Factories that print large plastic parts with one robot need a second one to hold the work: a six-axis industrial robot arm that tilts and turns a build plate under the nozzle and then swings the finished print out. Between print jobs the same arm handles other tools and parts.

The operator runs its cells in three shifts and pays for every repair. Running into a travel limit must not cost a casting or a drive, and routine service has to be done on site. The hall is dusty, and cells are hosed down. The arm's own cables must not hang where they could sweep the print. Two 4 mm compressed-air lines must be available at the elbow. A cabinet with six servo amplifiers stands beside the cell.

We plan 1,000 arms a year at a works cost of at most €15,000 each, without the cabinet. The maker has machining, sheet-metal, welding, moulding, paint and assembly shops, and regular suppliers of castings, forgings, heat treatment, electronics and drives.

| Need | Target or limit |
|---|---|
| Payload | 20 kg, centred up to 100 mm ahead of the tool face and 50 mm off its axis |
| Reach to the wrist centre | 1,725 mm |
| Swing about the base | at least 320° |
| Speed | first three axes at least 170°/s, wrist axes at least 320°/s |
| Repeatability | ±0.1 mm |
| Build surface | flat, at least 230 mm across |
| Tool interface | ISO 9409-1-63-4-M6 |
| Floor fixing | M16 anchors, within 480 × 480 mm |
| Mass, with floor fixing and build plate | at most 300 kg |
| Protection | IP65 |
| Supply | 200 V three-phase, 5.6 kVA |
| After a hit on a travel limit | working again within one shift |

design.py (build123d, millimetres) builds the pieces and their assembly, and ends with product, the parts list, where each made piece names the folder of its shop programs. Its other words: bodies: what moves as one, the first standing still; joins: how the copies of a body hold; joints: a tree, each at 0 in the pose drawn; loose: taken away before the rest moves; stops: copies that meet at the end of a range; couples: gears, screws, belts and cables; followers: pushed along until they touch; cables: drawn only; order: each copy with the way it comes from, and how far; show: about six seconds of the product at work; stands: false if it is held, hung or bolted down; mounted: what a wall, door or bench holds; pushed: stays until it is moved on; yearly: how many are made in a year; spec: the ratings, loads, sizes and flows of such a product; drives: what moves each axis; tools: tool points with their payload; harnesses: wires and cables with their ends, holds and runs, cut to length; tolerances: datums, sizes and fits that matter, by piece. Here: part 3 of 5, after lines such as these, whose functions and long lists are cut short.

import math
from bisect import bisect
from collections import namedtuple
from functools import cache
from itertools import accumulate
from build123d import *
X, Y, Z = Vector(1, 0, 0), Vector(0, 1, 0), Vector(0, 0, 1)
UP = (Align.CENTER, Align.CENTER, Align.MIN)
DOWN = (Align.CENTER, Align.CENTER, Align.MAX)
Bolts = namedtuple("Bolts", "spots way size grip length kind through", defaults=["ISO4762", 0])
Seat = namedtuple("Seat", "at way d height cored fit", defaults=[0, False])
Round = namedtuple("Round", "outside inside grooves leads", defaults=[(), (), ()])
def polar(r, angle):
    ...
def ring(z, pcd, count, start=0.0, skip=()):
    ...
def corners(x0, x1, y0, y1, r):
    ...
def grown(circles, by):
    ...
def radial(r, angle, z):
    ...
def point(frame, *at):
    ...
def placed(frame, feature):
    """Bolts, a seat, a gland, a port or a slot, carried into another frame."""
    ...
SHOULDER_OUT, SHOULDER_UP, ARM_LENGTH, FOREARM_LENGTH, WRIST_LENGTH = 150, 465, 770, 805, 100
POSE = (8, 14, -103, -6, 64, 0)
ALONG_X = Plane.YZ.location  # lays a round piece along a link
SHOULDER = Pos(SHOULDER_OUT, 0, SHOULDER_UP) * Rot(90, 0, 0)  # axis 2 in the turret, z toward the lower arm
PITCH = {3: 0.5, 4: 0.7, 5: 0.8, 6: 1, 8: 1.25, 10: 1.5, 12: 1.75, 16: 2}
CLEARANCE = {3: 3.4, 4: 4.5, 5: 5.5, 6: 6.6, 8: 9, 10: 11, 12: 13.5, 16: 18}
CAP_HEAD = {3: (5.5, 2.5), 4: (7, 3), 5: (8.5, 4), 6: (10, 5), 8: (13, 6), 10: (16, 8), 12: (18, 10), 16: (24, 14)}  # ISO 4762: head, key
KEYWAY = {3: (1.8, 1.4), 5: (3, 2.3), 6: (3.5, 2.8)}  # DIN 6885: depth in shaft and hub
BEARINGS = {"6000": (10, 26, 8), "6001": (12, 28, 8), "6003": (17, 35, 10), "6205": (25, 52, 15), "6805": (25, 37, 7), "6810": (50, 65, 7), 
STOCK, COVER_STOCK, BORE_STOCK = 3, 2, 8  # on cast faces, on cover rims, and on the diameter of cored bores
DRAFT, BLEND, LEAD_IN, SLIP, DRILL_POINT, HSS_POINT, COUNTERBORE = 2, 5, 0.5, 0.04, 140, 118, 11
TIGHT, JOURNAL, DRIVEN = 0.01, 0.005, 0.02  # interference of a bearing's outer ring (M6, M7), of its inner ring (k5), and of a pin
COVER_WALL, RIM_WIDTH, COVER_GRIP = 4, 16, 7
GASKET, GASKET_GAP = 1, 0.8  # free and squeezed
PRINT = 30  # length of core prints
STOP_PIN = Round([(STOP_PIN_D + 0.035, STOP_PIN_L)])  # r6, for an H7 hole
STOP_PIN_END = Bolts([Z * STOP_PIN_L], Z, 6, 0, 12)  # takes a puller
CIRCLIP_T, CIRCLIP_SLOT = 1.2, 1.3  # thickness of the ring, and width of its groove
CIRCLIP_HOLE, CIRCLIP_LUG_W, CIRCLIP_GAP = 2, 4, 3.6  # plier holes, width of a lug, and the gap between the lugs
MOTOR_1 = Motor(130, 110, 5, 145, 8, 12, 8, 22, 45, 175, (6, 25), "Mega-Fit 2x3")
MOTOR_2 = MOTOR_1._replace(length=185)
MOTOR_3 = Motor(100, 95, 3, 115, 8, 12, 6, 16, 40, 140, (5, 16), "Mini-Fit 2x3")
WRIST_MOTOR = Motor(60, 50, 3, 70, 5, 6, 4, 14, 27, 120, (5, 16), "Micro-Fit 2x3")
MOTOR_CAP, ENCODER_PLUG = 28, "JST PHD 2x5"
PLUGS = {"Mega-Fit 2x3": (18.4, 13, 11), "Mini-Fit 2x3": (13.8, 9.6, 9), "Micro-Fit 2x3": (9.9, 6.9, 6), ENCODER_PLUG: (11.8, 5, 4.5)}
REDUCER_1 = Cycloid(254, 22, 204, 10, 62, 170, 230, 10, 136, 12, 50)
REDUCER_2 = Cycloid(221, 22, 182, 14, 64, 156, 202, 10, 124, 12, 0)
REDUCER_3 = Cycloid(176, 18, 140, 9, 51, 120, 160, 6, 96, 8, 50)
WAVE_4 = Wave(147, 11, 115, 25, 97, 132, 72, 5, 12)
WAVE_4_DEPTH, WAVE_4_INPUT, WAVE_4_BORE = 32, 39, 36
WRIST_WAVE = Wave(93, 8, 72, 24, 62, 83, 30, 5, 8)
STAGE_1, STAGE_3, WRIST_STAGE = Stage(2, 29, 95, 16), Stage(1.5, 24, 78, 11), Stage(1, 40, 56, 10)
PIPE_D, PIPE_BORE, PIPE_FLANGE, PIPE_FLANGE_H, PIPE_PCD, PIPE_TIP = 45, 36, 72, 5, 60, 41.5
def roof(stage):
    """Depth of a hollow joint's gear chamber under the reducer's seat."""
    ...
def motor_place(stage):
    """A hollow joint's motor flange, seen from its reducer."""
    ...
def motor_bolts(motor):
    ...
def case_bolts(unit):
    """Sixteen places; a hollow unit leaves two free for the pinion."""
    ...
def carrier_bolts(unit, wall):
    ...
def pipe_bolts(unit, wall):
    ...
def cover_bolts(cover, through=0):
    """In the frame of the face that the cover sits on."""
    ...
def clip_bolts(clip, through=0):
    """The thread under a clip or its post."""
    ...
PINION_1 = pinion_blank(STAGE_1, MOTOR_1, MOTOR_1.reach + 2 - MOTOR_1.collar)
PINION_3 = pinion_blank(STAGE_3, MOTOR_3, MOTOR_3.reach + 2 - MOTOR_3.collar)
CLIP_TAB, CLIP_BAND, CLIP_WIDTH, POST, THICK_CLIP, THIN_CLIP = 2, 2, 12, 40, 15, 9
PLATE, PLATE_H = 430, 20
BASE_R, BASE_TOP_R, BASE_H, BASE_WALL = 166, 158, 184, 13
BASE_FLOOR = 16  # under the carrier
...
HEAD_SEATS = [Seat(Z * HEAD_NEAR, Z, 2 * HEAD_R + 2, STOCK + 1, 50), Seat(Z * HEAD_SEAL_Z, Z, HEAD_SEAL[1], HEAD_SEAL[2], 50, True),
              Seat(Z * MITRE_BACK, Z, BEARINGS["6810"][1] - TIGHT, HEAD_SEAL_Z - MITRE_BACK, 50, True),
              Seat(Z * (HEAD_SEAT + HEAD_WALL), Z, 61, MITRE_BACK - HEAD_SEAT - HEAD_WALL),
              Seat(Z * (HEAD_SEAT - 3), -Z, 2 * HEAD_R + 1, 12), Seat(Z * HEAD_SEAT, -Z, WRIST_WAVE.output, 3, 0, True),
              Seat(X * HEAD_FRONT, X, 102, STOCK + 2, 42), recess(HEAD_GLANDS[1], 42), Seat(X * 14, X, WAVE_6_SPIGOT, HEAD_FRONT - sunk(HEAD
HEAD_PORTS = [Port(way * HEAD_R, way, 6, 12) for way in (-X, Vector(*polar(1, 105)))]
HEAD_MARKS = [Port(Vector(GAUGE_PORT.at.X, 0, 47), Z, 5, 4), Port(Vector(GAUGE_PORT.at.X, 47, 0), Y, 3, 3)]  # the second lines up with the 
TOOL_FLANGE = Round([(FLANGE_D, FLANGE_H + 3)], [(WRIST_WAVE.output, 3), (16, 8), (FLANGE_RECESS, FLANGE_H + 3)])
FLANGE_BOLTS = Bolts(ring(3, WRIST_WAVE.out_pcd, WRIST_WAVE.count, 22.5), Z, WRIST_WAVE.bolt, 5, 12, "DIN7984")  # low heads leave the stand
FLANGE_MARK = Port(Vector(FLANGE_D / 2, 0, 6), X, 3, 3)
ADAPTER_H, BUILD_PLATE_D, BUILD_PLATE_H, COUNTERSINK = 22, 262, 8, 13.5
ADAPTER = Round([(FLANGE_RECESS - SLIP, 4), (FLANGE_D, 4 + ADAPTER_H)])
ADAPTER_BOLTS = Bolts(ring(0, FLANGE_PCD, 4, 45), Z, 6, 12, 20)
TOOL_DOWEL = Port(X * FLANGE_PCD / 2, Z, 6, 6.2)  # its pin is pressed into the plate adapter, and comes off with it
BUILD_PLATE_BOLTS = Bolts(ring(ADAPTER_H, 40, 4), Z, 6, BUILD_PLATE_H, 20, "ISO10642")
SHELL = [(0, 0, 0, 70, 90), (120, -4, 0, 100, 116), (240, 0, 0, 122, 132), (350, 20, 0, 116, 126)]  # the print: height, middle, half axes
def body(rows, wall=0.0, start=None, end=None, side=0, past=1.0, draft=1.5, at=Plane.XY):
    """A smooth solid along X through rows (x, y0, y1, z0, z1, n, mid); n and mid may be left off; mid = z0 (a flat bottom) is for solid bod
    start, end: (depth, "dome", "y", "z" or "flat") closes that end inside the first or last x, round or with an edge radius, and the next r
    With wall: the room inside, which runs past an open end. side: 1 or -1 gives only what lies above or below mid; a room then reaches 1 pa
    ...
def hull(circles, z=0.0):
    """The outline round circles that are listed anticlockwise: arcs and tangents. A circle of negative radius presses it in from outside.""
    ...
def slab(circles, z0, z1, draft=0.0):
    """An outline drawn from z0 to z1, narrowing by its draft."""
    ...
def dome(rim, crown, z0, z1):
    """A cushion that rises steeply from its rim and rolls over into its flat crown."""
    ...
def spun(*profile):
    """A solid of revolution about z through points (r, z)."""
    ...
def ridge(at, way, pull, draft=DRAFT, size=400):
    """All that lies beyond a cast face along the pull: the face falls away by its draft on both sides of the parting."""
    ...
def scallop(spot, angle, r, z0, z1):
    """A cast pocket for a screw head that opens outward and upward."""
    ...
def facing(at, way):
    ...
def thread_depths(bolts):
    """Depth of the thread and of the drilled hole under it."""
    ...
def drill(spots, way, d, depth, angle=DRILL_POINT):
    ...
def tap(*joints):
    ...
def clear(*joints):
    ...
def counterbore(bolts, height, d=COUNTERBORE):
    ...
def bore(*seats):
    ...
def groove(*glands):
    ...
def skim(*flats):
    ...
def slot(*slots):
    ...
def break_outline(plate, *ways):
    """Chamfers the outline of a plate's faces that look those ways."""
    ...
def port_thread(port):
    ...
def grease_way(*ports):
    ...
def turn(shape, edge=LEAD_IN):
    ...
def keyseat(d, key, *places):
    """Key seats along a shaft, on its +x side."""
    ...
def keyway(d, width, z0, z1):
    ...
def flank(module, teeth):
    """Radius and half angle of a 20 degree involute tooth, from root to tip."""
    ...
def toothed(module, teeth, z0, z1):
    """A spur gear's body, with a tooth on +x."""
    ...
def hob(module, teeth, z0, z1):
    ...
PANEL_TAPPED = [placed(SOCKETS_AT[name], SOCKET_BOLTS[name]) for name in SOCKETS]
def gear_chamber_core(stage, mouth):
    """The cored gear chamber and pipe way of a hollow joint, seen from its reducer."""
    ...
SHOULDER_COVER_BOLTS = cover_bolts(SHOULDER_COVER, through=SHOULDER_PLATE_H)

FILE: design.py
def gasket(outer, inner, bolts=None):
    with BuildPart() as sheet:
        with BuildSketch():
            add(Face(hull(outer)))
            add(Face(hull(inner)), mode=Mode.SUBTRACT)
            if bolts:
                with Locations(*[(p.X, p.Y) for p in bolts.spots]):
                    Circle(CLEARANCE[bolts.size] / 2, mode=Mode.SUBTRACT)
        extrude(amount=GASKET)
    return sheet.part


def cover_gasket(cover):
    return gasket(cover.rim, grown(cover.rim, 1 - RIM_WIDTH), cover_bolts(cover))


def make_panel_gasket():
    return gasket(PANEL, grown(PANEL, -15), PANEL_BOLTS)


def make_tray_gasket():
    return gasket([(0, 0, TRAY_D / 2)], [(0, 0, BASE_R - BASE_WALL - 1)], TRAY_BOLTS)


def make_duct_gasket():
    return gasket(DUCT_GASKET, grown(DUCT_WINDOW, 1.5))


def make_motor_1_gasket():
    return gasket(WELL_FLANGE, WELL, WELL_BOLTS)


def make_motor_2_gasket():
    return cover_gasket(MOTOR_COVER)


def make_shoulder_gasket():
    return cover_gasket(SHOULDER_COVER)


def make_arm_gasket():
    return cover_gasket(ARM_COVER)


def make_elbow_gasket():
    return cover_gasket(ELBOW_COVER)


def make_wrist_gasket():
    spots = [(p.X, p.Y) for p in WRIST_COVER_BOLTS.spots]
    with BuildPart() as sheet:
        with BuildSketch():
            add(Face(hull(WRIST_RIM)))
            add(Face(hull(grown(WRIST_RIM, -5))), mode=Mode.SUBTRACT)
            with Locations(*spots):
                Circle(6.5)
                Circle(CLEARANCE[WRIST_COVER_BOLTS.size] / 2, mode=Mode.SUBTRACT)
        extrude(amount=GASKET)
    return sheet.part


# ---------------------------------------------------------------- lower arm
@cache
def lower_arm_outside():
    low, cup, seat = ROOT_RIM - STOCK, ROOT_CUP / 2, ROOT_FLOOR - ROOT_WALL - 4
    with BuildPart() as arm:
        add(body(ARM))
        add(Rot(0, 0, 180) * spun((0, low), (DRUM_R - 2, low), (DRUM_R + 1, ARM_PARTING), (DRUM_R - 1, ROOT_FACE + STOCK), (0, ROOT_FACE + STOCK)))
        fillet(arm.edges(Select.NEW), BLEND)
        rim = ARM_COVER.rim
        add(ARM_TOP * Solid.make_loft([hull(rim, ARM_FACE + 2), hull(grown(rim, 2.5), ARM_PARTING), hull(grown(rim, 0.5), ARM_RIM + STOCK)], ruled=True))
        add(ARM_TOP * slab([(0, 0, 98)], ARM_FACE + 4, ARM_FACE - STOCK, 5))
        add(Rot(0, 0, LUG_ANGLE) * slab(corners(DRUM_R - 20, STOP_R + LUG_HALF, -LUG_HALF - 0.6, LUG_HALF + 0.6, 4), 50, low, DRAFT))  # stop lug
        for outline, end in ((grown(LUG_3, 12), LUG_3_FOOT), (LUG_3, LUG_3_END)):  # the lug of axis 3, on a plinth
            extrude(-Face(hull(outline, ARM_PARTING)), ARM_PARTING - end, taper=DRAFT)
        for pad, top in ARM_PADS:
            extrude(Face(hull(pad, top - ARM_WALL)), ARM_WALL, taper=10)
        add(spun((0, 0), (cup + 1, 0), (cup - 2, seat - 6), (cup - 8, seat), (0, seat)), mode=Mode.SUBTRACT)  # cup over the reducer
    return arm.part


@cache
def lower_arm_core():
    floor, mouth, stem = ROOT_FLOOR + STOCK, ROOT_MOUTH / 2, (PIPE_D - BORE_STOCK) / 2
    with BuildPart() as core:
        add(body(ARM, ARM_WALL))
        with Locations((325, 0, ARM_PARTING)):
            Box(590, 400, 400, mode=Mode.INTERSECT)
        Cylinder(DRUM_R + 2, floor + 2, align=UP, mode=Mode.SUBTRACT)
        add(Rot(0, 0, 180) * spun((0, floor), (mouth + 10, floor), (mouth + 14, floor + 4), (mouth + 14, ROOT_FACE - 18), (mouth, ROOT_FACE - 12), (mouth - 1.5, ROOT_FACE + PRINT), (0, ROOT_FACE + PRINT)))
        add(ARM_TOP * slab(ARM_OPENING, TOP_FLOOR + STOCK, ARM_RIM, DRAFT))
        add(ARM_TOP * slab(grown(ARM_COVER.rim, -RIM_WIDTH - 0.5), ARM_RIM - 4, ARM_RIM + PRINT, DRAFT))
        add(ARM_TOP * slab([(0, 0, stem + 1)], TOP_FLOOR + 5, ARM_FACE - PRINT, 1.5))
        earth = ARM_EARTH.spots[0]
        add([slab(ARM_RIB, TOP_FLOOR, ARM_RIB_TOP, DRAFT), slab([(earth.X, earth.Y, 11)], TOP_FLOOR, earth.Z + STOCK - 0.5, 5)], mode=Mode.SUBTRACT)
        ceiling = ARM_PADS[0][1] - ARM_WALL
        add(slab(LABEL_HOLLOW, ceiling - BLEND, ceiling, 45))
        pad, top = ARM_PADS[1]
        add(slab(grown(pad, 4), top, top - ARM_WALL - 5, 10), mode=Mode.SUBTRACT)  # metal behind the pad's threads
    return core.part


ARM_TAPPED = [placed(ARM_COVER_AT, cover_bolts(ARM_COVER)), placed(ARM_TOP * REDUCER_3_AT, pipe_bolts(REDUCER_3, TOP_WALL)), *map(clip_bolts, ARM_CLIPS), ARM_EARTH,
              *map(port_thread, ARM_PAD_PORTS)]
ARM_CLEARED = [placed(REDUCER_2_AT, carrier_bolts(REDUCER_2, ROOT_WALL)), placed(ARM_TOP * REDUCER_3_AT, carrier_bolts(REDUCER_3, TOP_WALL))]


def make_lower_arm():
    with BuildPart() as arm:
        add(lower_arm_outside())
        add(lower_arm_core(), mode=Mode.SUBTRACT)
        skim(*ARM_FLATS)
        bore(*ARM_SEATS)
        tap(*ARM_TAPPED)
        clear(*ARM_CLEARED)
        with BuildSketch(Plane(ROOT_SPIGOT.at)):
            Circle(ROOT_SPIGOT.d / 2)
            Circle(ROOT_SPIGOT.cored / 2, mode=Mode.SUBTRACT)
        extrude(amount=ROOT_SPIGOT.height, mode=Mode.SUBTRACT)
        slot(*ARM_SLOTS)
        grease_way(*ARM_PORTS)
        drill([ARM_DRAIN_MOUTH.at], *ARM_DRAIN_MOUTH[1:], HSS_POINT)
    return arm.part


def make_stop_pin():
    with BuildPart() as pin:
        turn(STOP_PIN)
        tap(STOP_PIN_END)
    return pin.part


# ---------------------------------------------------------------- elbow housing and wrist gearcase
@cache
def elbow_housing_outside():
    with BuildPart() as housing:
        add(body(SNOUT, start=(100, "dome")))
        add(ridge(X * (ELBOW_FRONT + STOCK + 3), X, Z), mode=Mode.SUBTRACT)
        add(spun((0, -30), (ELBOW_R - 12, -30), (ELBOW_R + 3, 0), (ELBOW_R - 1, ELBOW_FACE + STOCK), (0, ELBOW_FACE + STOCK)))
        fillet(housing.edges(Select.NEW), BLEND)
        waist = grown(ELBOW_COVER.rim, 4)
        add(FAR * slab(waist, 0, STOCK - ELBOW_RIM, DRAFT).fuse(dome(waist, BELLY, 0, -BELLY_H)))
        add(slab(corners(ELBOW_R - 12, RIB_END, -RIB_HALF - STOCK, RIB_HALF + STOCK, 6), RIB_FLOOR, RIB_TOP, DRAFT))  # rib of the stop
    return housing.part


@cache
def elbow_housing_core():
    pad, mouth, front = ELBOW_PAD - STOCK, (ELBOW_MOUTH - BORE_STOCK) / 2, (MOTOR_PLATE_D - BORE_STOCK) / 2
    seat = REDUCER_3_AT.position.Z + STOCK
    with BuildPart() as core:
        add(body(SNOUT, ELBOW_WALL, start=(100, "dome")))
        with Locations((30, 0, 0)):
            Box(ELBOW_FRONT - 54, 300, 300, align=(Align.MIN, Align.CENTER, Align.CENTER), mode=Mode.INTERSECT)
        add(spun((0, pad - 0.5), (72, pad - 0.5), (74, 30), (98, 42), (99, 120), (0, 120)), mode=Mode.SUBTRACT)  # hub round the gear chamber
        add(Pos(0, MOTOR_3_AT.position.Y) * slab([(0, 0, MOTOR_3.pilot / 2 + 7)], pad - 0.5, 120, -DRAFT), mode=Mode.SUBTRACT)  # and round the seat of motor 3
        with BuildSketch(Plane.XZ):  # and under the stop
            Polygon((0, RIB_FLOOR - RIB_WALL), (RIB_END, RIB_FLOOR - RIB_WALL), (RIB_END + 32, ELBOW_R), (0, ELBOW_R), align=None)
        extrude(amount=ELBOW_R, both=True, mode=Mode.SUBTRACT)
        add(FAR * slab(grown(ELBOW_COVER.rim, 2), -ELBOW_RIM - 20, -ELBOW_RIM), mode=Mode.SUBTRACT)  # metal for the cover's screws
        add(FAR * slab(grown(ELBOW_COVER.rim, 5 - RIM_WIDTH), 0.5 - pad, PRINT - ELBOW_RIM, 2.5))
        add(ALONG_X * spun((0, ELBOW_FRONT - 40), (front, ELBOW_FRONT - 40), (front, ELBOW_FRONT + PRINT), (0, ELBOW_FRONT + PRINT + 3)))
        add(spun((0, seat), (mouth + 1.5, seat), (mouth - 0.5, ELBOW_FACE + PRINT), (0, ELBOW_FACE + PRINT)))
        add(REDUCER_3_AT * gear_chamber_core(STAGE_3, 12))
    return core.part


ELBOW_TAPPED = [placed(REDUCER_3_AT, case_bolts(REDUCER_3)), placed(MOTOR_3_AT, motor_bolts(MOTOR_3)), placed(ELBOW_COVER_AT, cover_bolts(ELBOW_COVER)),
                placed(GEARCASE_AT, GEARCASE_BOLTS), *STOP_3_BOLTS, clip_bolts(ELBOW_CLIP)]


def make_elbow_housing():
    with BuildPart() as housing:
        add(elbow_housing_outside())
        add(elbow_housing_core(), mode=Mode.SUBTRACT)
        skim(*ELBOW_FLATS)
        bore(*ELBOW_SEATS)
        slot(ELBOW_NOTCH)
        tap(*ELBOW_TAPPED)
        grease_way(ELBOW_PORT)
    return housing.part


@cache
def gearcase_outside():
    with BuildPart() as case:
        with Locations((0, 0, -STOCK)):
            Cone(ELBOW_R, GEARCASE_END_R, GEARCASE_L + 2 * STOCK, align=UP)
        add([scallop(p, math.degrees(math.atan2(p.Y, p.X)), 6, GEARCASE_BOLTS.grip, GEARCASE_L + 5) for p in GEARCASE_BOLTS.spots], mode=Mode.SUBTRACT)
    return case.part


@cache
def gearcase_core():
    room, neck, mouth = GEAR_ROOM_D / 2, (WAVE_4.body - BORE_STOCK) / 2, (WAVE_4.flange + 3 - BORE_STOCK) / 2
    return spun((0, -PRINT), (room - 2, -PRINT), (room, -STOCK), (room, 24), (room + 6, 30), (room + 6, GEAR_ROOM_L - 6), (room, GEAR_ROOM_L), (neck, GEAR_ROOM_L),
                (neck, WAVE_4_SEAT + STOCK), (mouth, WAVE_4_SEAT + STOCK), (mouth - 1.5, GEARCASE_L + PRINT), (0, GEARCASE_L + PRINT))

GEARCASE_TAPPED = [MOTOR_PLATE_BOLTS, placed(Pos(0, 0, WAVE_4_SEAT), WAVE_4_BOLTS)]


def make_gearcase():
    with BuildPart() as case:
        add(gearcase_outside())
        add(gearcase_core(), mode=Mode.SUBTRACT)
        bore(*GEARCASE_SEATS)
        tap(*GEARCASE_TAPPED)
        clear(GEARCASE_BOLTS)
        grease_way(*GEARCASE_PORTS)
        slot(GEARCASE_NOTCH)
    return case.part


MOTOR_PLATE_TAPPED = [placed(PLATE_MIDDLE * at, motor_bolts(WRIST_MOTOR))._replace(through=MOTOR_PLATE_H) for at in WRIST_MOTORS_AT.values()]


def make_motor_plate():
    with BuildPart() as plate:
        turn(MOTOR_PLATE)
        bore(*MOTOR_PLATE_SEATS)
        tap(*MOTOR_PLATE_TAPPED)
        clear(placed(PLATE_MIDDLE, MOTOR_PLATE_BOLTS))
    return plate.part


# ---------------------------------------------------------------- forearm, fork and head
@cache
def forearm_outside():
    with BuildPart() as tube:
        add(body(FOREARM, draft=0))
        add([ridge(X * x + way * (STOCK + 2), way, Z) for x, way in ((FOREARM_REAR, -X), (FOREARM_FRONT, X))], mode=Mode.SUBTRACT)
    return tube.part


@cache
def forearm_core():
    start, end, mouth = FOREARM_SEAT + FOREARM_FLOOR + STOCK, FOREARM_FRONT - 22, (FORK_PILOT - BORE_STOCK) / 2
    with BuildPart() as core:
        add(body(FOREARM, FOREARM_WALL, draft=0))
        with Locations(((start + end) / 2, 0, 0)):
            Box(end - start, 300, 300, mode=Mode.INTERSECT)
        add(ALONG_X * spun((0, FOREARM_REAR - PRINT), (11, FOREARM_REAR - PRINT), (12, FOREARM_REAR), (13, start - 13), (22.7, start + 1),  # a cone leads the tube's bearing in
                           (mouth + 1, end - 5), (mouth, FOREARM_FRONT + STOCK), (mouth - 1, FOREARM_FRONT + PRINT), (0, FOREARM_FRONT + PRINT)))
    return core.part


FOREARM_TAPPED = placed(Pos(FOREARM_LENGTH, 0, 0), FORK_BOLTS)
FOREARM_USER_THREADS = [port_thread(port)._replace(through=port.depth) for port in FOREARM_PORTS]


def make_forearm():
    with BuildPart() as tube:
        add(forearm_outside())
        add(forearm_core(), mode=Mode.SUBTRACT)
        bore(*FOREARM_SEATS)
        groove(*FOREARM_GLANDS)
        tap(FOREARM_TAPPED)
        clear(FOREARM_BOLTS)
        counterbore(FOREARM_BOLTS, STOCK, FOREARM_SPOT_FACE)
        tap(*FOREARM_USER_THREADS)
        slot(FOREARM_NOTCH)
    return tube.part


def pitch_radius(teeth):
    return teeth * BELT_PITCH / math.tau


def idler_place(axis):
    """The idler's middle on its cheek, where it presses the belt's back in."""
    return (FAR if axis == 5 else Pos()) * Pos(*IDLER_AT, CHEEK_OUT)


IDLER_BOLT = Bolts([X * IDLER_THROW], Z, 5, IDLER_BUSH.outside[-1][1], 20, "ISO7380")
FORK_TAPPED = [*[placed(at, CARTRIDGE_BOLTS) for at in CARTRIDGES_AT], WAVE_5_BOLTS, WRIST_COVER_BOLTS, placed(FAR, WRIST_COVER_BOLTS),
               *[placed(idler_place(axis), IDLER_BOLT) for axis in CROSS_X], placed(Pos(RETAINER_X, 0, 0) * ALONG_X, RETAINER_BOLTS), FORK_EYE]
FORK_EYE_SEAT = Seat(FORK_EYE.spots[0], Y, 22, 4)


@cache
def wrist_fork_outside():
    with BuildPart() as fork:
        add(body(FORK, end=FORK_NOSE, draft=0))
        add([ridge(way * (CHEEK_OUT + STOCK + 1), way, Y) for way in (Z, -Z)], mode=Mode.SUBTRACT)
        add(ridge(X * (FORK_REAR - FORK_PILOT_H - STOCK - 2), -X, Y), mode=Mode.SUBTRACT)
        throat = corners(THROAT, 120, -CHEEK_IN, CHEEK_IN, 12)
        add([Rot(90, 0, 0) * slab(throat, 0, end, -1.5) for end in (80, -80)], mode=Mode.SUBTRACT)
    return fork.part


@cache
def wrist_fork_core():
    rear, front = CROSS_X[5] - MITRE_BACK + 6, CROSS_X[6] + MITRE_BACK - 3
    with BuildPart() as core:
        add(ALONG_X * slab(corners(-39, 39, -40, 40, 12), rear, front))  # room of the mitre gears
        add(ALONG_X * spun((0, FORK_REAR - 2 * PRINT - 1), (20, FORK_REAR - 2 * PRINT), (20, rear + 1), (0, rear + 1)))
    return core.part


def make_wrist_fork():
    with BuildPart() as fork:
        add(wrist_fork_outside())
        add(wrist_fork_core(), mode=Mode.SUBTRACT)
        skim(*FORK_FLATS)
        bore(*FORK_SEATS, FORK_EYE_SEAT)
        with BuildSketch(Plane.YZ.offset(FORK_REAR)):  # rear face, leaving the pilot
            Circle(FORK_PILOT)
            Circle((FORK_PILOT - SLIP) / 2, mode=Mode.SUBTRACT)
        extrude(amount=-FORK_PILOT_H, mode=Mode.SUBTRACT)
        drill([FORK_RELIEF.at], *FORK_RELIEF[1:])
        tap(*FORK_TAPPED)
        clear(FORK_BOLTS)
        counterbore(FORK_BOLTS, THROAT - FORK_REAR - FORK_BOLTS.grip)
        grease_way(*FORK_PORTS, GAUGE_PORT)
    return fork.part


@cache
def wrist_head_outside():
    r = WRIST_WAVE.flange / 2 + 0.5
    with BuildPart() as head:
        add(Rot(0, 0, 180) * spun((0, HEAD_SEAT - 3 - STOCK), (HEAD_R - 1.5, HEAD_SEAT - 3 - STOCK), (HEAD_R, 0), (HEAD_R - 1.5, HEAD_NEAR + STOCK), (0, HEAD_NEAR + STOCK)))
        add(ALONG_X * spun((0, 0), (HEAD_R - 4, 0), (r, 32), (r, HEAD_FRONT + 8), (0, HEAD_FRONT + 8)))
        add(ridge(X * (HEAD_FRONT + STOCK + 1.5), X, Z), mode=Mode.SUBTRACT)
    return head.part


@cache
def wrist_head_core():
    floor = HEAD_SEAT + HEAD_WALL + STOCK
    with BuildPart() as core:
        add(Rot(0, 0, 180) * spun((0, floor), (27, floor), (24.5, HEAD_NEAR + PRINT), (0, HEAD_NEAR + PRINT)))
        add(ALONG_X * spun((0, 0), (21, 0), (21, HEAD_FRONT + PRINT), (0, HEAD_FRONT + PRINT + 1)))
    return core.part


def make_wrist_head():
    with BuildPart() as head:
        add(wrist_head_outside())
        add(wrist_head_core(), mode=Mode.SUBTRACT)
        bore(*HEAD_SEATS)
        groove(HEAD_GLANDS[0])
        tap(WAVE_6_BOLTS)
        clear(HEAD_BOLTS)
        grease_way(*HEAD_PORTS)
        for mark in HEAD_MARKS:
            drill([mark.at], *mark[1:], HSS_POINT)
    return head.part


# ---------------------------------------------------------------- gears, shafts and their carriers
def pinion(stage, motor, blank, set_screw=False):
    length = blank.outside[-1][1]
    with BuildPart() as gear:
        turn(blank)
        hob(stage.module, stage.pinion, blank.outside[0][1], length)
        keyway(motor.shaft, motor.key[0], 0, length)
        if set_screw:
            tap(SET_SCREW)
    return gear.part


def make_axis_1_pinion():
    return pinion(STAGE_1, MOTOR_1, PINION_1)


def make_axis_3_pinion():
    return pinion(STAGE_3, MOTOR_3, PINION_3)


def make_axis_4_pinion():
    return pinion(WRIST_STAGE, WRIST_MOTOR, WRIST_PINIONS[4], True)


def make_axis_5_pinion():
    return pinion(WRIST_STAGE, WRIST_MOTOR, WRIST_PINIONS[5], True)


def make_axis_6_pinion():
    return pinion(WRIST_STAGE, WRIST_MOTOR, WRIST_PINIONS[6], True)


def wheel(axis):
    with BuildPart() as gear:
        turn(WHEELS[axis])
        hob(WRIST_STAGE.module, WRIST_STAGE.wheel, 0, WRIST_STAGE.width)
        if axis == 4:
            clear(WHEEL_4_BOLTS)
        else:
            d, length = WHEELS[axis].inside[0]
            keyway(d, WRIST_KEY[0], 0, length)
    return gear.part


def make_axis_4_wheel():
    return wheel(4)


def make_axis_5_wheel():
    return wheel(5)


def make_axis_6_wheel():
    return wheel(6)


def make_axis_5_drive_tube():
    with BuildPart() as tube:
        turn(DRIVE_TUBE, 0)
        keyseat(20, WRIST_KEY, *DRIVE_TUBE_KEYS)
    return tube.part


def make_axis_6_drive_shaft():
    with BuildPart() as shaft:
        turn(DRIVE_SHAFT)
        keyseat(STUB_D, WRIST_KEY, *DRIVE_SHAFT_KEYS)
    return shaft.part


def make_cross_shaft():
    with BuildPart() as shaft:
        turn(CROSS_SHAFT)
        tap(*CROSS_SHAFT_ENDS)
        keyseat(STUB_D, WRIST_KEY, *CROSS_SHAFT_KEYS)
    return shaft.part


CARTRIDGE_HOLES = placed(Pos(0, 0, -MITRE_BACK), CARTRIDGE_BOLTS)


def make_bearing_cartridge():
    with BuildPart() as cartridge:
        turn(CARTRIDGE)
        clear(CARTRIDGE_HOLES)
    return cartridge.part


def make_bearing_retainer():
    with BuildPart() as retainer:
        with BuildSketch():
            Circle(RETAINER_D / 2)
            Circle(RETAINER_BORE / 2, mode=Mode.SUBTRACT)
        extrude(amount=-RETAINER_H)
        clear(RETAINER_BOLTS)
    return retainer.part


def make_idler_eccentric():
    with BuildPart() as bush:
        turn(IDLER_BUSH)
        clear(IDLER_BOLT)
        drill([IDLER_SPANNER_HOLE.at], *IDLER_SPANNER_HOLE[1:])
    return bush.part


# ---------------------------------------------------------------- flange, build plate and board
FLANGE_FACE = Pos(0, 0, TOOL_FLANGE.outside[-1][1])
ADAPTER_FACE = Pos(0, 0, ADAPTER.outside[0][1])


def make_tool_flange():
    with BuildPart() as flange:
        turn(TOOL_FLANGE)
        clear(FLANGE_BOLTS)
        tap(placed(FLANGE_FACE, ADAPTER_BOLTS))
        drill([point(FLANGE_FACE, TOOL_DOWEL.at)], Z, TOOL_DOWEL.d, TOOL_DOWEL.depth)
        drill([FLANGE_MARK.at], *FLANGE_MARK[1:], HSS_POINT)
    return flange.part


def make_plate_adapter():
    with BuildPart() as adapter:
        turn(ADAPTER)
        clear(placed(ADAPTER_FACE, ADAPTER_BOLTS))
        counterbore(placed(ADAPTER_FACE, ADAPTER_BOLTS), ADAPTER_H)
        tap(placed(ADAPTER_FACE, BUILD_PLATE_BOLTS))
        with Locations(point(ADAPTER_FACE, TOOL_DOWEL.at)):
            Hole(TOOL_DOWEL.d / 2)
    return adapter.part


def make_build_plate():
    with BuildPart() as plate:
        Cylinder(BUILD_PLATE_D / 2, BUILD_PLATE_H, align=UP)
        break_outline(plate, Z, -Z)
        with Locations(*[(p.X, p.Y, BUILD_PLATE_H) for p in BUILD_PLATE_BOLTS.spots]):
            CounterSinkHole(CLEARANCE[BUILD_PLATE_BOLTS.size] / 2, COUNTERSINK / 2, counter_sink_angle=90)
    return plate.part


def make_encoder_board():
    with BuildPart() as board:
        with BuildSketch():
            Rectangle(*BOARD)
            with Locations(*BOARD_BOLTS.spots):
                Circle(1.6, mode=Mode.SUBTRACT)
        extrude(amount=BOARD_H)
    return board.part


# ---------------------------------------------------------------- bought parts
@cache
def make_screw(kind, size, length):
    head, key = CAP_HEAD[size]
    r, tip = size / 2, PITCH[size] / 2
    top, profile = {"ISO4762": (size, [(r, 0), (head / 2, 0), (head / 2, 0.9 * size), (head / 2 - 0.1 * size, size)]),
                    "DIN7984": (0.7 * size, [(r, 0), (head / 2, 0), (head / 2, 0.6 * size), (head / 2 - 0.1 * size, 0.7 * size)]),
                    "ISO7380": (0.55 * size, [(r, 0), (0.95 * size, 0), (0.95 * size, 0.1 * size), (0.75 * size, 0.38 * size), (0.45 * size, 0.55 * size)]),
                    "ISO10642": (0, [(r, -0.62 * size), (1.12 * size, 0)]),
                    "ISO4026": (0, [(r, 0)])}[kind]
    with BuildPart() as screw:
        add(spun((0, -length), (r - tip, -length), (r, tip - length), *profile, (0, top)))
        with BuildSketch(Plane.XY.offset(top)):
            RegularPolygon((key if kind == "ISO4762" else 0.6 * size) / 2, 6, major_radius=False)
        extrude(amount=-0.45 * size, mode=Mode.SUBTRACT)
    return screw.part


@cache
def make_ring(bore_d, d, height):
    """A washer or a bearing ring."""
    with BuildPart() as part:
        Cylinder(d / 2, height, align=UP)
        Hole(bore_d / 2)
    return part.part


def make_circlip(size):
    inner = size.groove / 2  # it sits on the groove's floor
    across = CIRCLIP_GAP / 2 + CIRCLIP_LUG_W / 2  # from the middle to a plier hole
    with BuildPart() as clip:
        with BuildSketch() as flat:
            with Locations((0, 0.2 * size.width)):
                Circle(inner + 0.8 * size.width)  # off centre: the ring thins towards its lugs
            with Locations((-across, -0.6 * inner), (across, -0.6 * inner)):
                Rectangle(CIRCLIP_LUG_W, inner + size.lug, align=(Align.CENTER, Align.MAX))
            Circle(inner + size.lug, mode=Mode.INTERSECT)
            Circle(inner, mode=Mode.SUBTRACT)
            Rectangle(CIRCLIP_GAP, inner + 2 * size.lug, align=(Align.CENTER, Align.MAX), mode=Mode.SUBTRACT)
            fillet(flat.vertices(), 0.15 * size.width)
            down = math.sqrt((inner + size.lug - CIRCLIP_HOLE) ** 2 - across**2)
            with Locations((-across, -down), (across, -down)):
                Circle(CIRCLIP_HOLE / 2, mode=Mode.SUBTRACT)  # for the pliers
        extrude(amount=CIRCLIP_T)
    return clip.part


def raceway(name, play, inset):
    """Points (r, z) along an inner ring's outside, with the groove that the balls run in."""
    d, outer, width = BEARINGS[name]
    r, ball = (d + 0.32 * (outer - d)) / 2 + play, 0.2 * width
    return [(r, inset), (r, width / 2 - ball), (r - 0.8, width / 2 - ball / 2), (r - 0.8, width / 2 + ball / 2), (r, width / 2 + ball), (r, width - inset)]


def make_inner_ring(name):
    d, _, width = BEARINGS[name]
    with BuildPart() as part:
        add(spun((d / 2, 0), *raceway(name, 0, 0), (d / 2, width)))
    return part.part


@cache
def make_outer_ring(name):
    d, outer, width = BEARINGS[name]
    race = outer / 2 - 0.14 * (outer - d)
    with BuildPart() as part:
        add(spun((race, 0.3), (race, 0), (outer / 2, 0), (outer / 2, width), (race, width), (race, width - 0.3), *raceway(name, 0.05, 0.3)[::-1]))
    return part.part


@cache
def make_key(width, length):
    with BuildPart() as key:
        with BuildSketch(Plane.YZ):
            SlotOverall(length, width, rotation=90)
        extrude(amount=width)
    return key.part


@cache
def make_dowel(d, length):
    with BuildPart() as pin:
        turn(Round([(d, length)]))
    return pin.part


def make_diamond_pin(d, length, shank):
    """Relieved above its shank, so that it locates along y only."""
    with BuildPart() as pin:
        turn(Round([(d + DRIVEN, shank), (0.985 * d, length)]))
        with BuildSketch(Plane.XY.offset(shank)):
            Circle(d)
            Polygon((0.35 * d, 0), (0, 0.8 * d), (-0.35 * d, 0), (0, -0.8 * d), mode=Mode.SUBTRACT)
        extrude(amount=length, mode=Mode.SUBTRACT)
    return pin.part


def threaded(bolts):
    """The plain threads of a bought part."""
    with Locations(*[facing(p, bolts.way) for p in bolts.spots]):
        Cylinder(bolts.size / 2, thread_depths(bolts)[0], align=DOWN, mode=Mode.SUBTRACT)


def motor_sockets(motor):
    """Mouths of the power and the encoder socket: on the end of a wrist motor's cap, on the side of a main motor's."""
    if motor is WRIST_MOTOR:
        return [Plane((x, 0, -motor.length), x_dir=Y, z_dir=-Z).location for x in (-2, -15)]
    return [Plane((24, y, MOTOR_CAP / 2 - motor.length), x_dir=Y, z_dir=X).location for y in (-13, 13)]


def key_z(motor):
    return (motor.collar + motor.reach) / 2


def shaft_end(motor):
    """The screw that holds a gear on a main motor's shaft."""
    return Bolts([Z * motor.reach], Z, 6, 48, 60) if motor is MOTOR_2 else Bolts([Z * motor.reach], Z, 5, 4, 16)


@cache
def make_motor_case(motor):
    stack = motor.length - MOTOR_CAP
    with BuildPart() as case:
        with BuildSketch():
            Rectangle(motor.side, motor.side)
            Circle(0.635 * motor.side + (2 if motor is MOTOR_3 else 1), mode=Mode.INTERSECT)
        extrude(amount=-stack)
        with BuildSketch(Plane.XY.offset(-motor.flange)):  # reliefs for the screws
            with PolarLocations(motor.pcd / 2 + motor.bolt, 4, 45):
                Circle(2 * motor.bolt)
        extrude(amount=-stack, mode=Mode.SUBTRACT)
        with BuildSketch(Plane.XY.offset(-stack)):  # cap over brake lead and encoder
            RectangleRounded(48, min(0.8 * motor.side, 76), 10)
        extrude(amount=-MOTOR_CAP)
        Cylinder((motor.pilot - SLIP) / 2, motor.pilot_h, align=UP)
        for mouth, plug in zip(motor_sockets(motor), (motor.plug, ENCODER_PLUG)):
            wide, high, deep = PLUGS[plug]
            with Locations(mouth):
                Box(wide + 0.4, high + 0.4, deep + 0.2, align=DOWN, mode=Mode.SUBTRACT)
        clear(motor_bolts(motor))
        add(rotor(motor, 0.05, 0.5), mode=Mode.SUBTRACT)
    return case.part


def rotor(motor, play=0.0, air=0.0):
    journal, r, end = motor.shaft / 2 + 2 + play, 0.28 * motor.side + air, MOTOR_CAP + 20 - motor.length - play
    return spun((0, end - 12), (journal, end - 12), (journal, end), (r, end), (r, play - 16), (journal, play - 16), (journal, motor.collar), (0, motor.collar))


@cache
def make_motor_rotor(motor):
    with BuildPart() as shaft:
        turn(Round([(motor.shaft - 0.01, motor.reach)]))
        add(rotor(motor))
        keyseat(motor.shaft, motor.key, key_z(motor))
        if motor is not WRIST_MOTOR:
            threaded(shaft_end(motor))
    return shaft.part


def input_radius(unit):
    return 35 if unit.bore else 20


def make_cycloid_case(unit):
    body_r, pilot, inner, hub, groove = unit.body / 2, (unit.body - SLIP) / 2, unit.carrier / 2 + 0.05, input_radius(unit) + 0.05, -unit.pilot_h / 2
    with BuildPart() as case:
        add(spun((hub, -unit.pilot_h), (pilot - 1, -unit.pilot_h), (pilot, 1 - unit.pilot_h), (pilot, groove - 1.4), (body_r - 1.6, groove - 1.4), (body_r - 1.6, groove + 1.4), (pilot, groove + 1.4),
                 (pilot, 0), (unit.flange / 2, 0), (unit.flange / 2, unit.flange_h), (body_r, unit.flange_h), (body_r, unit.out - 8), (inner, unit.out - 8),
                 (inner, unit.out - 18), (inner + 5, unit.out - 18), (inner + 5, -4), (hub, -4)))
        clear(case_bolts(unit))
    return case.part


def make_cycloid_carrier(unit, wall):
    r, hub, way = (unit.carrier - SLIP) / 2, input_radius(unit) + 0.05, (unit.bore or 30) / 2
    with BuildPart() as carrier:
        add(spun((hub, -3.95), (r + 5, -3.95), (r + 5, unit.out - 18.05), (r, unit.out - 18.05), (r, unit.out - LEAD_IN), (r - LEAD_IN, unit.out), (way, unit.out), (way, 16.05), (hub, 16.05)))
        threaded(carrier_bolts(unit, wall))
    return carrier.part


def make_centre_gear(unit, stage):
    journal, _, wide = BEARINGS["6813"]
    top, r, hub = -roof(stage), (journal + TIGHT) / 2, input_radius(unit)  # the journal is 65 k5
    with BuildPart() as gear:
        add(toothed(stage.module, stage.wheel, top + 3, top + 3 + stage.width))
        add(spun((0, top - wide), (r - LEAD_IN, top - wide), (r, top - wide + LEAD_IN), (r, top), (journal / 2 + 2.5, top), (journal / 2 + 2.5, top + 4),
                 (hub, top + 4), (hub, 16 - LEAD_IN), (hub - LEAD_IN, 16), (0, 16)))
        Hole(journal / 2 - 3.5)
    return gear.part


def make_input_gear():
    end = shaft_end(MOTOR_2)
    step, top = DRUM_FACE - MOTOR_2_FACE + 15, MOTOR_2.reach + end.grip
    with BuildPart() as gear:
        add(spun((MOTOR_2.shaft / 2, MOTOR_2.collar), (20, MOTOR_2.collar), (20, step), (14, step), (14, top), (3.3, top), (3.3, MOTOR_2.reach + 1), (MOTOR_2.shaft / 2, MOTOR_2.reach + 1)))
        keyway(MOTOR_2.shaft, MOTOR_2.key[0], 0, MOTOR_2.reach)
    return gear.part


@cache
def make_o_ring(d, cord):
    with BuildPart() as seal:
        Torus((d + cord) / 2, cord / 2)
    return seal.part


def make_lip_seal(shaft, d, width):
    """Its back lies at z = 0, and its lip looks at the grease."""
    r, outer, wall = shaft / 2 - 0.2, d / 2, min((d - shaft) / 8, 2)
    with BuildPart() as seal:
        add(spun((r + wall, 0), (outer, 0), (outer, width), (outer - wall, width), (outer - wall, 2.2), (r + wall + 1, 2.2), (r + wall + 1, width - 0.5), (r + wall - 0.2, width - 0.5),
                 (r, width - 2.2), (r + wall - 0.3, 2.2)))
    return seal.part


def make_root_seal():
    r, top = ROOT_SEAL_D / 2 - 0.4, ROOT_SEAL_H + DUCT_FACE - ROOT_FACE + 0.3  # stretched from a bore of 180, and its lip bent back by the plate
    with BuildPart() as seal:
        add(spun((r, 0), (r + 6.5, 0), (r + 6.5, 5), (r + 1.5, 5), (r + 7.2, top - 0.9), (r + 6.7, top), (r, 6)))
    return seal.part


def make_wave_spring(bore_d, d, fitted, _):
    """Three waves of 0.3 mm strip, as fitted; the crests stand a tenth into both seats."""
    def edge(r, lift):
        return Edge.make_spline([radial(r, angle, lift + (fitted - 0.1) * (1 + math.cos(math.radians(3 * angle))) / 2) for angle in range(0, 360, 15)], periodic=True)

    edges = [edge(bore_d / 2, -0.1), edge(d / 2, -0.1), edge(d / 2, 0.2), edge(bore_d / 2, 0.2)]
    with BuildPart() as spring:
        add(Solid(Shell([Face.make_surface_from_curves(edges[k - 1], edges[k]) for k in range(4)])).fix())
    return spring.part


def wave_race(unit, bore_d, play):
    """The output ring of a strain wave unit, with the shoulder that its crossed roller bearing holds."""
    r = (unit.output - SLIP) / 2 + play
    return spun((bore_d / 2, 4 - play), (r + 2, 4 - play), (r + 2, 14 + play), (r, 14 + play), (r, unit.out), (bore_d / 2, unit.out))


def wave_output_bolts(unit):
    return Bolts(ring(unit.out, unit.out_pcd, unit.count, 0 if unit is WAVE_4 else 22.5), Z, unit.bolt, 0, 2 * unit.bolt)


@cache
def make_wave_output(unit):
    with BuildPart() as output:
        add(wave_race(unit, 44.1 if unit is WAVE_4 else 0, 0))
        threaded(wave_output_bolts(unit))
    return output.part


def make_wave_4_case():
    r = (WAVE_4.body - SLIP) / 2
    with BuildPart() as case:
        add(spun((22.05, -WAVE_4_DEPTH), (r - 1, -WAVE_4_DEPTH), (r, 1 - WAVE_4_DEPTH), (r, 0), (WAVE_4.flange / 2, 0), (WAVE_4.flange / 2, WAVE_4.flange_h), (r, WAVE_4.flange_h), (r, WAVE_4.out - 5), (22.05, WAVE_4.out - 5)))
        add(wave_race(WAVE_4, 0, 0.05), mode=Mode.SUBTRACT)
        clear(WAVE_4_BOLTS)
    return case.part


WAVE_4_INPUT_BOLTS = placed(Pos(0, 0, WHEEL_Z[4] - WAVE_4_SEAT), WHEEL_4_BOLTS)


def make_wave_4_input():
    r, collar = WAVE_4_BORE / 2, -WAVE_4_DEPTH - 0.05
    with BuildPart() as shaft:
        add(spun((r, -WAVE_4_INPUT), (26, -WAVE_4_INPUT), (26, collar), (22, collar), (22, WAVE_4.out - 1), (r, WAVE_4.out - 1)))
        threaded(WAVE_4_INPUT_BOLTS._replace(length=15.5))
    return shaft.part


def make_wrist_wave_case(shoulder):
    """A size 20 unit whose input shaft has its shoulder so far behind the flange."""
    unit, r, back = WRIST_WAVE, (WRIST_WAVE.body - SLIP) / 2, -WRIST_WAVE.flange_h
    with BuildPart() as case:
        add(spun((0, back), (unit.flange / 2, back), (unit.flange / 2, 0), (r, 0), (r, unit.out - 5), (r - 1, unit.out - 4), (0, unit.out - 4)))
        if shoulder > unit.flange_h + 1:
            Cylinder((WAVE_6_SPIGOT - SLIP) / 2, shoulder - 4, align=DOWN)
        add(wave_race(unit, 0, 0.05), mode=Mode.SUBTRACT)
        Hole(7.05)
        clear(placed(WAVE_5_AT.inverse(), WAVE_5_BOLTS))
    return case.part


def stub_end(shoulder):
    return Bolts([Z * (0.5 - shoulder - HUB_L)], -Z, 4, 1.5, 10, "ISO7380")


def make_wrist_wave_input(shoulder):
    end = stub_end(shoulder)
    with BuildPart() as shaft:
        add(spun((0, end.spots[0].Z), (STUB_D / 2 - 0.005, end.spots[0].Z), (STUB_D / 2 - 0.005, -shoulder), (7, -shoulder), (7, 3.9), (0, 3.9)))
        keyseat(STUB_D, WRIST_KEY, -shoulder - HUB_L / 2)
        threaded(end)
    return shaft.part

@cache
def make_mitre_gear(bore_d):
    """Apex at the origin, hub toward +z, a tooth on +x."""
    r = MITRE_MODULE * MITRE_TEETH / 2
    cone, half = r * math.sqrt(2), math.sqrt(0.5)
    side = [polar(radius, angle) for radius, angle in flank(MITRE_MODULE, MITRE_TEETH / half)]
    side = [(side[0][0] - 0.8, side[0][1]), *side[1:]]
    heel = [Vector(r + (u - cone) * half, v, r - (u - cone) * half) for u, v in [*side, *[(u, -v) for u, v in side[::-1]]]]
    tooth = Solid.make_loft([Wire.make_polygon(heel), Wire.make_polygon([p * (1 - MITRE_FACE / cone) for p in heel])], ruled=True)
    root = (r - 1.25 * MITRE_MODULE * half) / (r + 1.25 * MITRE_MODULE * half)
    hub, boss, back = bore_d / 2 + 7, bore_d * 0.75, MITRE_BACK - SHIM
    with BuildPart() as gear:
        add(Rot(0, 0, 180 / MITRE_TEETH) * spun((bore_d / 2, MITRE_FRONT), (MITRE_FRONT * root, MITRE_FRONT), (24.2 * root, 24.2), (24.2 * root, 25.5), (hub, 25.5), (hub, back - 1), (boss, back - 1), (boss, back), (bore_d / 2, back)))
        with PolarLocations(0, MITRE_TEETH):
            add(tooth)
        keyway(bore_d, WRIST_KEY[0], 0, MITRE_BACK)
    return gear.part


@cache
def make_pulley(teeth):
    r = pitch_radius(teeth) - BELT_LAND
    with BuildPart() as pulley:
        add(spun((0, 0), (7.5, 0), (7.5, 2), (r + 2.5, 2), (r + 2.5, 3), (r, 3), (r, HUB_L - 1), (r + 2.5, HUB_L - 1), (r + 2.5, HUB_L), (0, HUB_L)))
        with BuildSketch(Plane.XY.offset(3)):
            with PolarLocations(r - 0.55, teeth, 180 / teeth):
                Circle(1.6)
        extrude(amount=HUB_L - 4, mode=Mode.SUBTRACT)
        Hole(STUB_D / 2)
        keyway(STUB_D, WRIST_KEY[0], 0, HUB_L)
    return pulley.part


def make_belt(axis):
    path = [(0, 0, pitch_radius(SMALL_PULLEY)), (*IDLER_AT, -BEARINGS["6003"][1] / 2 - BELT_BACK), (CROSS_X[axis], 0, pitch_radius(BIG_PULLEY))]
    with BuildPart() as belt:  # drawn to the land between its teeth
        with BuildSketch():
            add(Face(hull(grown(path, BELT_BACK))))
            add(Face(hull(grown(path, -BELT_LAND))), mode=Mode.SUBTRACT)
        extrude(amount=BELT_W / 2, both=True)
    return belt.part


def loop_centre(d):
    return Vector(d / 2 + CLIP_BAND + 7, 0, d / 2 + CLIP_BAND)


@cache
def make_clip(d):
    x, _, z = loop_centre(d)
    with BuildPart() as clip:
        with BuildSketch(Plane.XZ):
            with Locations((-6, 0)):
                Rectangle(x + 6, CLIP_TAB, align=(Align.MIN, Align.MIN))
            with Locations((x, z)):
                Circle(z)
                Circle(d / 2, mode=Mode.SUBTRACT)
        extrude(amount=CLIP_WIDTH / 2, both=True)
        Hole(CLEARANCE[5] / 2)
    return clip.part


@cache
def make_standoff(size, height):
    with BuildPart() as post:
        with BuildSketch():
            RegularPolygon({3: 5.5, 5: 8}[size] / 2, 6, major_radius=False)
        extrude(amount=height)
        Cylinder(size / 2, size + 1, align=DOWN)
        with Locations((0, 0, height)):
            Hole(size / 2, 2 * size)
    return post.part


def make_grease_nipple():
    with BuildPart() as nipple:  # DIN 71412 A
        add(spun((0, -5), (3, -5), (3, 1), (2.2, 4), (2.2, 6), (3.25, 7.5), (2, 10), (0, 10)))
        with BuildSketch(Plane.XY.offset(0.5)):
            RegularPolygon(3.5, 6, major_radius=False)
        extrude(amount=3)
    return nipple.part


def make_eye_bolt():
    with BuildPart() as eye:  # DIN 580
        add(spun((0, -EYE_THREAD), (3, -EYE_THREAD), (3, 0), (10, 0), (10, 2), (5, 7), (0, 7)))
        with Locations((0, 0, 19)):
            Torus(14, 4, rotation=(90, 0, 0))
    return eye.part


def make_air_union():
    with BuildPart() as union:
        add(spun((0, -UNION_IN), (UNION_D / 2, -UNION_IN), (UNION_D / 2, 10), (4, 10), (4, 12), (5, 12), (5, 13), (0, 13)))
        with BuildSketch(Plane.XY.offset(GASKET_GAP)):
            RegularPolygon(UNION_FLATS / 2, 6, major_radius=False)
        extrude(amount=5)
        Hole(2)
    return union.part


def make_vent():
    with BuildPart() as vent:
        add(spun((0, -VENT_IN), (UNION_D / 2, -VENT_IN), (UNION_D / 2, 4), (8, 4), (8, 7), (6, 8.5), (0, 9)))
        with BuildSketch(Plane.XY.offset(GASKET_GAP)):
            RegularPolygon(UNION_FLATS / 2, 6, major_radius=False)
        extrude(amount=4)
    return vent.part


def make_panel_nut(d, flats):
    with BuildPart() as nut:
        with BuildSketch():
            RegularPolygon(flats / 2, 6, major_radius=False)
            Circle(d / 2, mode=Mode.SUBTRACT)
        extrude(amount=-4)
    return nut.part


def socket_flange(name):
    return corners(-SOCKET_W / 2, SOCKET_W / 2, -SOCKETS[name].flange / 2, SOCKETS[name].flange / 2, 4)


def make_panel_socket(name):
    size = SOCKETS[name]
    with BuildPart() as socket:
        add(slab(socket_flange(name), GASKET_GAP, SOCKET_BOLTS[name].grip))
        with BuildSketch(Plane.XY.offset(SOCKET_H)):
            RectangleRounded(SOCKET_W, size.length, 5)
        extrude(amount=GASKET_GAP - SOCKET_H)
        Box(CUTOUT_W - 1, size.cutout - 6, 2 * SOCKET_INSERT)
        with Locations((0, 0, SOCKET_H)):
            Box(CUTOUT_W, size.cutout, 12, align=DOWN, mode=Mode.SUBTRACT)
        with Locations(*[(side * (SOCKET_W / 2 + 1), 0, 12) for side in (1, -1)]):  # cheeks of the locking lever
            Box(2, 22, 30, align=UP)
        clear(SOCKET_BOLTS[name])
    return socket.part


def make_socket_gasket(name):
    x, y = CUTOUT_W / 2, SOCKETS[name].cutout / 2
    return gasket(socket_flange(name), corners(-x, x, -y, y, 2), SOCKET_BOLTS[name])


def make_cable_plug(name):
    with BuildPart() as hood:
        with BuildSketch():
            RectangleRounded(SOCKET_W, SOCKETS[name].length, 5)
        extrude(amount=HOOD_H)
        fillet(hood.edges().group_by(Axis.Z)[-1], 4)
        Box(CUTOUT_W, SOCKETS[name].cutout, 12, align=DOWN)
        with BuildSketch(Plane.XY.offset(HOOD_H)):  # cable gland
            RegularPolygon(15, 6, major_radius=False)
        extrude(amount=GLAND_L)
    return hood.part


def make_battery_holder():
    with BuildPart() as holder:
        turn(Round([(HOLDER_D, HOLDER_IN + GASKET_GAP), (HOLDER_FLANGE, HOLDER_IN + 4), (HOLDER_D, HOLDER_IN + HOLDER_OUT)]))
        with Locations(Z * (HOLDER_IN + HOLDER_OUT)):
            Hole(BATTERY_D / 2 + 0.15, BATTERY_L)
    return holder.part


def make_holder_cap():
    with BuildPart() as cap:
        turn(Round([(HOLDER_FLANGE, HOLDER_OUT)]))
        Cylinder(HOLDER_D / 2, HOLDER_OUT - 4, align=UP, mode=Mode.SUBTRACT)
        with Locations(Z * HOLDER_OUT):  # coin slot
            Box(16, 2, 4, mode=Mode.SUBTRACT)
    return cap.part


def make_battery():
    with BuildPart() as cell:
        Cylinder(BATTERY_D / 2, BATTERY_L, align=DOWN)
    return cell.part


def make_printed_shell():
    """The stool segment that is being printed: a three-lobed tube on a closed first layer."""
    def skin(wall):
        wires = []
        for z, x, y, a, b in SHELL:
            lobes = [polar(1 + 0.16 * z / SHELL[-1][0] * math.cos(math.radians(3 * angle)), angle) for angle in range(0, 360, 20)]
            wires.append(Wire([Edge.make_spline([Vector(x + (a - wall) * u, y + (b - wall) * v, z + wall) for u, v in lobes], periodic=True)]))
        return Solid.make_loft(wires)

    with BuildPart() as shell:
        add(skin(0))
        add(skin(4), mode=Mode.SUBTRACT)
    return shell.part


# ---------------------------------------------------------------- the links, as posed
BASE = Pos(0, 0, PLATE_H)
TURRET = BASE * Rot(0, 0, POSE[0])
AXIS_2 = TURRET * SHOULDER
LOWER_ARM = AXIS_2 * Rot(0, 0, 90 - POSE[1])
ELBOW = LOWER_ARM * ARM_TOP * Rot(0, 0, POSE[2])
GEARCASE = ELBOW * GEARCASE_AT
UPPER_ARM = ELBOW * Rot(POSE[3], 0, 0)
SHAFTS = UPPER_ARM * GEARCASE_AT
WRIST = UPPER_ARM * Pos(FOREARM_LENGTH, 0, 0)
HEAD = WRIST * Rot(0, 0, POSE[4])
TOOL = HEAD * Rot(POSE[5], 0, 0) * Pos(WRIST_LENGTH, 0, 0) * ALONG_X


def up(z):
    return Pos(0, 0, z)


def in_mesh(stage, angle):
    """The turn of a pinion that stands at an angle from its wheel's first tooth."""
    return Rot(0, 0, 180 + (180 + angle * stage.wheel) / stage.pinion)


def clip_frame(frame, clip):
    return frame * Plane(clip.at, x_dir=clip.toward, z_dir=clip.way).location


def key_at(frame, d, key, z):
    return frame * Pos(d / 2 - KEYWAY[key[0]][0], 0, z)


CASES = {1: TURRET * REDUCER_1_CASE_AT, 2: AXIS_2 * REDUCER_2_AT, 3: ELBOW * REDUCER_3_AT, 4: GEARCASE * up(WAVE_4_SEAT), 5: WRIST * WAVE_5_AT, 6: HEAD * ALONG_X * up(WAVE_6_X)}
OUTPUTS = {1: BASE * REDUCER_1_AT, 2: LOWER_ARM * REDUCER_2_AT, 3: LOWER_ARM * ARM_TOP * REDUCER_3_AT, 4: SHAFTS * up(WAVE_4_SEAT), 5: HEAD * WAVE_5_AT, 6: TOOL * up(WAVE_6_X - WRIST_LENGTH)}
MOTORS = {1: MOTOR_1, 2: MOTOR_2, 3: MOTOR_3, 4: WRIST_MOTOR, 5: WRIST_MOTOR, 6: WRIST_MOTOR}
STATORS = {1: TURRET * MOTOR_1_AT, 2: AXIS_2 * MOTOR_2_AT, 3: ELBOW * MOTOR_3_AT, **{axis: GEARCASE * at for axis, at in WRIST_MOTORS_AT.items()}}
ROTORS = {1: CASES[1] * motor_place(STAGE_1) * in_mesh(STAGE_1, 0), 2: STATORS[2], 3: CASES[3] * motor_place(STAGE_3) * in_mesh(STAGE_3, 0),
          **{axis: STATORS[axis] * in_mesh(WRIST_STAGE, angle - POSE[3]) for axis, angle in MOTOR_ANGLES.items()}}
HOLLOW = {1: STAGE_1, 3: STAGE_3}
CARTRIDGES = [WRIST * at for at in CARTRIDGES_AT]
CROSS = [*CARTRIDGES[:2], HEAD]
CROSS_START = up(MITRE_FRONT + 0.5)
WAVE_SHOULDERS = {5: PULLEY_Z - CHEEK_SEAT, 6: WAVE_6_X - MITRE_BACK}
REAR_PANEL, CHEEKS = BASE * PANEL_AT, [WRIST, WRIST * FAR]
CLIPS = [(clip_frame(frame, clip), clip) for frame, clip in [*[(BASE, c) for c in BASE_CLIPS], (AXIS_2, TURRET_CLIPS[0]), (TURRET, TURRET_CLIPS[1]), (AXIS_2, TURRET_CLIPS[2]),
                                                             *[(LOWER_ARM, c) for c in ARM_CLIPS], (ELBOW, ELBOW_CLIP)]]
HOLDER = REAR_PANEL * HOLDER_AT
UNIONS = [*[(REAR_PANEL * Pos(x, y, PANEL_H + GASKET_GAP), PANEL_H) for x, y in AIR_INLETS], *[(ELBOW * ELBOW_COVER_AT * Pos(x, y, ELBOW_COVER.height), COVER_WALL) for x, y in AIR_OUTLETS]]
BEARINGS_AT = {"6813": [CASES[axis] * up(-roof(stage) - BEARINGS["6813"][2]) for axis, stage in HOLLOW.items()],
               "6001": [at * up(z) for at in CARTRIDGES for z in (MITRE_BACK, PULLEY_Z - BEARINGS["6001"][2])],
               "6000": [SHAFTS * up(z) for z in (SHAFT_START + SHAFT_SEAT + HUB_L, SHAFT_START)],
               "6205": [SHAFTS * up(FORK_Z + RETAINER_X)], "6805": [SHAFTS * up(TUBE_BEARING)], "6810": [WRIST * up(MITRE_BACK)]}
STOP_1, VENT = BASE * STOP_1_AT, TURRET * WELL_AT * VENT_AT
MITRES, TUBE_MITRE = [*CROSS, SHAFTS * up(FORK_Z + CROSS_X[6]), HEAD * ALONG_X], SHAFTS * up(FORK_Z + CROSS_X[5]) * FAR
PIPES = [OUTPUTS[axis] * up(z + PIPE_FLANGE_H) * FAR for axis, z in ((1, REDUCER_1.out + BASE_FLOOR), (3, REDUCER_3.out + TOP_WALL))]
COVERS_AT = {"Motor 1": TURRET * WELL_AT, "Motor 2": AXIS_2 * MOTOR_COVER_AT, "Shoulder": AXIS_2 * SHOULDER_COVER_AT, "Arm": LOWER_ARM * ARM_COVER_AT, "Elbow": ELBOW * ELBOW_COVER_AT}
NIPPLES = [placed(*pair) for pair in ((TURRET, TURRET_PORT), (AXIS_2, SHOULDER_PORT), (ELBOW, ELBOW_PORT), (GEARCASE, GEARCASE_PORTS[0]), (WRIST, FORK_PORTS[0]), (HEAD, HEAD_PORTS[0]))]
DRAINS = [placed(*pair) for pair in ((LOWER_ARM, ARM_PORTS[0]), (GEARCASE, GEARCASE_PORTS[1]), (WRIST, FORK_PORTS[1]), (HEAD, HEAD_PORTS[1]))]
MAIN_DRAINS = {1: placed(BASE, BASE_DRAIN), 3: placed(LOWER_ARM, ARM_PORTS[1])}
BLANKED = [placed(WRIST, GAUGE_PORT), *[placed(UPPER_ARM, port) for port in FOREARM_PORTS], *[placed(LOWER_ARM, port) for port in ARM_PAD_PORTS]]
FLANGE_AT = TOOL * FLANGE_FACE.inverse()

# Screws of reducers and stops are class 12.9. Threads that pierce a sealed wall, and the motor plate's face, get anaerobic sealant, which is not drawn
SCREWED = {
    "Foot screw": [placed(BASE, FOOT_BOLTS)],
    "Tray screw": [placed(BASE, TRAY_BOLTS)],
    "Board screw": [placed(BASE * BOARD_AT, BOARD_BOLTS)],
    "Earth screw": [*[placed(BASE, bolts) for bolts in BASE_EARTHS], placed(AXIS_2, SHOULDER_EARTH), placed(LOWER_ARM, ARM_EARTH)],
    "Panel screw": [placed(REAR_PANEL, PANEL_BOLTS)],
    "Socket screw": [placed(REAR_PANEL, bolts) for bolts in PANEL_TAPPED],
    "Hatch screw": [placed(BASE * HATCH_AT, HATCH_BOLTS)],
    "Lid screw": [placed(BASE, LID_BOLTS)],
    "Rod set screw, thread lock": [placed(BASE, ROD_SET_SCREW)],
    "Clip screw": [placed(at * up(clip.post), clip_bolts(clip._replace(at=Vector(), way=Z))) for at, clip in CLIPS],
    "Axis 1 case screw": [placed(CASES[1], case_bolts(REDUCER_1))],
    "Axis 1 carrier screw": [placed(OUTPUTS[1], carrier_bolts(REDUCER_1, BASE_FLOOR))],
    "Pipe screw": [placed(OUTPUTS[1], pipe_bolts(REDUCER_1, BASE_FLOOR)), placed(OUTPUTS[3], pipe_bolts(REDUCER_3, TOP_WALL))],
    "Main motor screw": [placed(STATORS[axis], motor_bolts(MOTORS[axis])) for axis in (1, 2, 3)],
    "Pinion screw, thread lock": [placed(ROTORS[axis], shaft_end(MOTORS[axis])) for axis in HOLLOW],
    "Input gear screw, thread lock": [placed(ROTORS[2], shaft_end(MOTOR_2))],
    "Axis 2 case screw": [placed(CASES[2], case_bolts(REDUCER_2))],
    "Axis 2 carrier screw": [placed(OUTPUTS[2], carrier_bolts(REDUCER_2, ROOT_WALL))],
    "Axis 2 stop screw": [placed(AXIS_2, bolts) for bolts in STOP_BOLTS],
    "Shoulder plate screw": [placed(AXIS_2, SHOULDER_PLATE_BOLTS)],
    "Motor 1 cover screw": [placed(COVERS_AT["Motor 1"], WELL_BOLTS)],
    "Motor 2 cover screw": [placed(COVERS_AT["Motor 2"], cover_bolts(MOTOR_COVER))],
    "Shoulder cover screw": [placed(COVERS_AT["Shoulder"], SHOULDER_COVER_BOLTS)],
    "Arm cover screw": [placed(COVERS_AT["Arm"], cover_bolts(ARM_COVER))],
    "Elbow cover screw": [placed(COVERS_AT["Elbow"], cover_bolts(ELBOW_COVER))],
    "Axis 3 case screw": [placed(CASES[3], case_bolts(REDUCER_3))],
    "Axis 3 stop screw": [placed(ELBOW, bolts) for bolts in STOP_3_BOLTS],
    "Axis 3 carrier screw": [placed(OUTPUTS[3], carrier_bolts(REDUCER_3, TOP_WALL))],
    "Gearcase screw": [placed(GEARCASE, GEARCASE_BOLTS)],
    "Motor plate screw": [placed(GEARCASE, MOTOR_PLATE_BOLTS)],
    "Wrist motor screw": [placed(STATORS[axis], motor_bolts(WRIST_MOTOR)) for axis in MOTOR_ANGLES],
    "Pinion set screw, thread lock": [placed(ROTORS[axis] * up(WRIST_MOTOR.collar), SET_SCREW) for axis in MOTOR_ANGLES],
    "Axis 4 case screw": [placed(CASES[4], WAVE_4_BOLTS)],
    "Axis 4 wheel screw, thread lock": [placed(OUTPUTS[4], WAVE_4_INPUT_BOLTS)],
    "Forearm screw": [placed(UPPER_ARM, FOREARM_BOLTS)],
    "Fork screw": [placed(WRIST, FORK_BOLTS)],
    "Retainer screw, thread lock": [placed(BEARINGS_AT["6205"][0], RETAINER_BOLTS)],
    "Cartridge screw": [placed(at, CARTRIDGE_BOLTS) for at in CARTRIDGES],
    "Shaft end screw, thread lock": [*[placed(at * CROSS_START, end) for at in CROSS for end in CROSS_SHAFT_ENDS], *[placed(CASES[axis], stub_end(z)) for axis, z in WAVE_SHOULDERS.items()]],
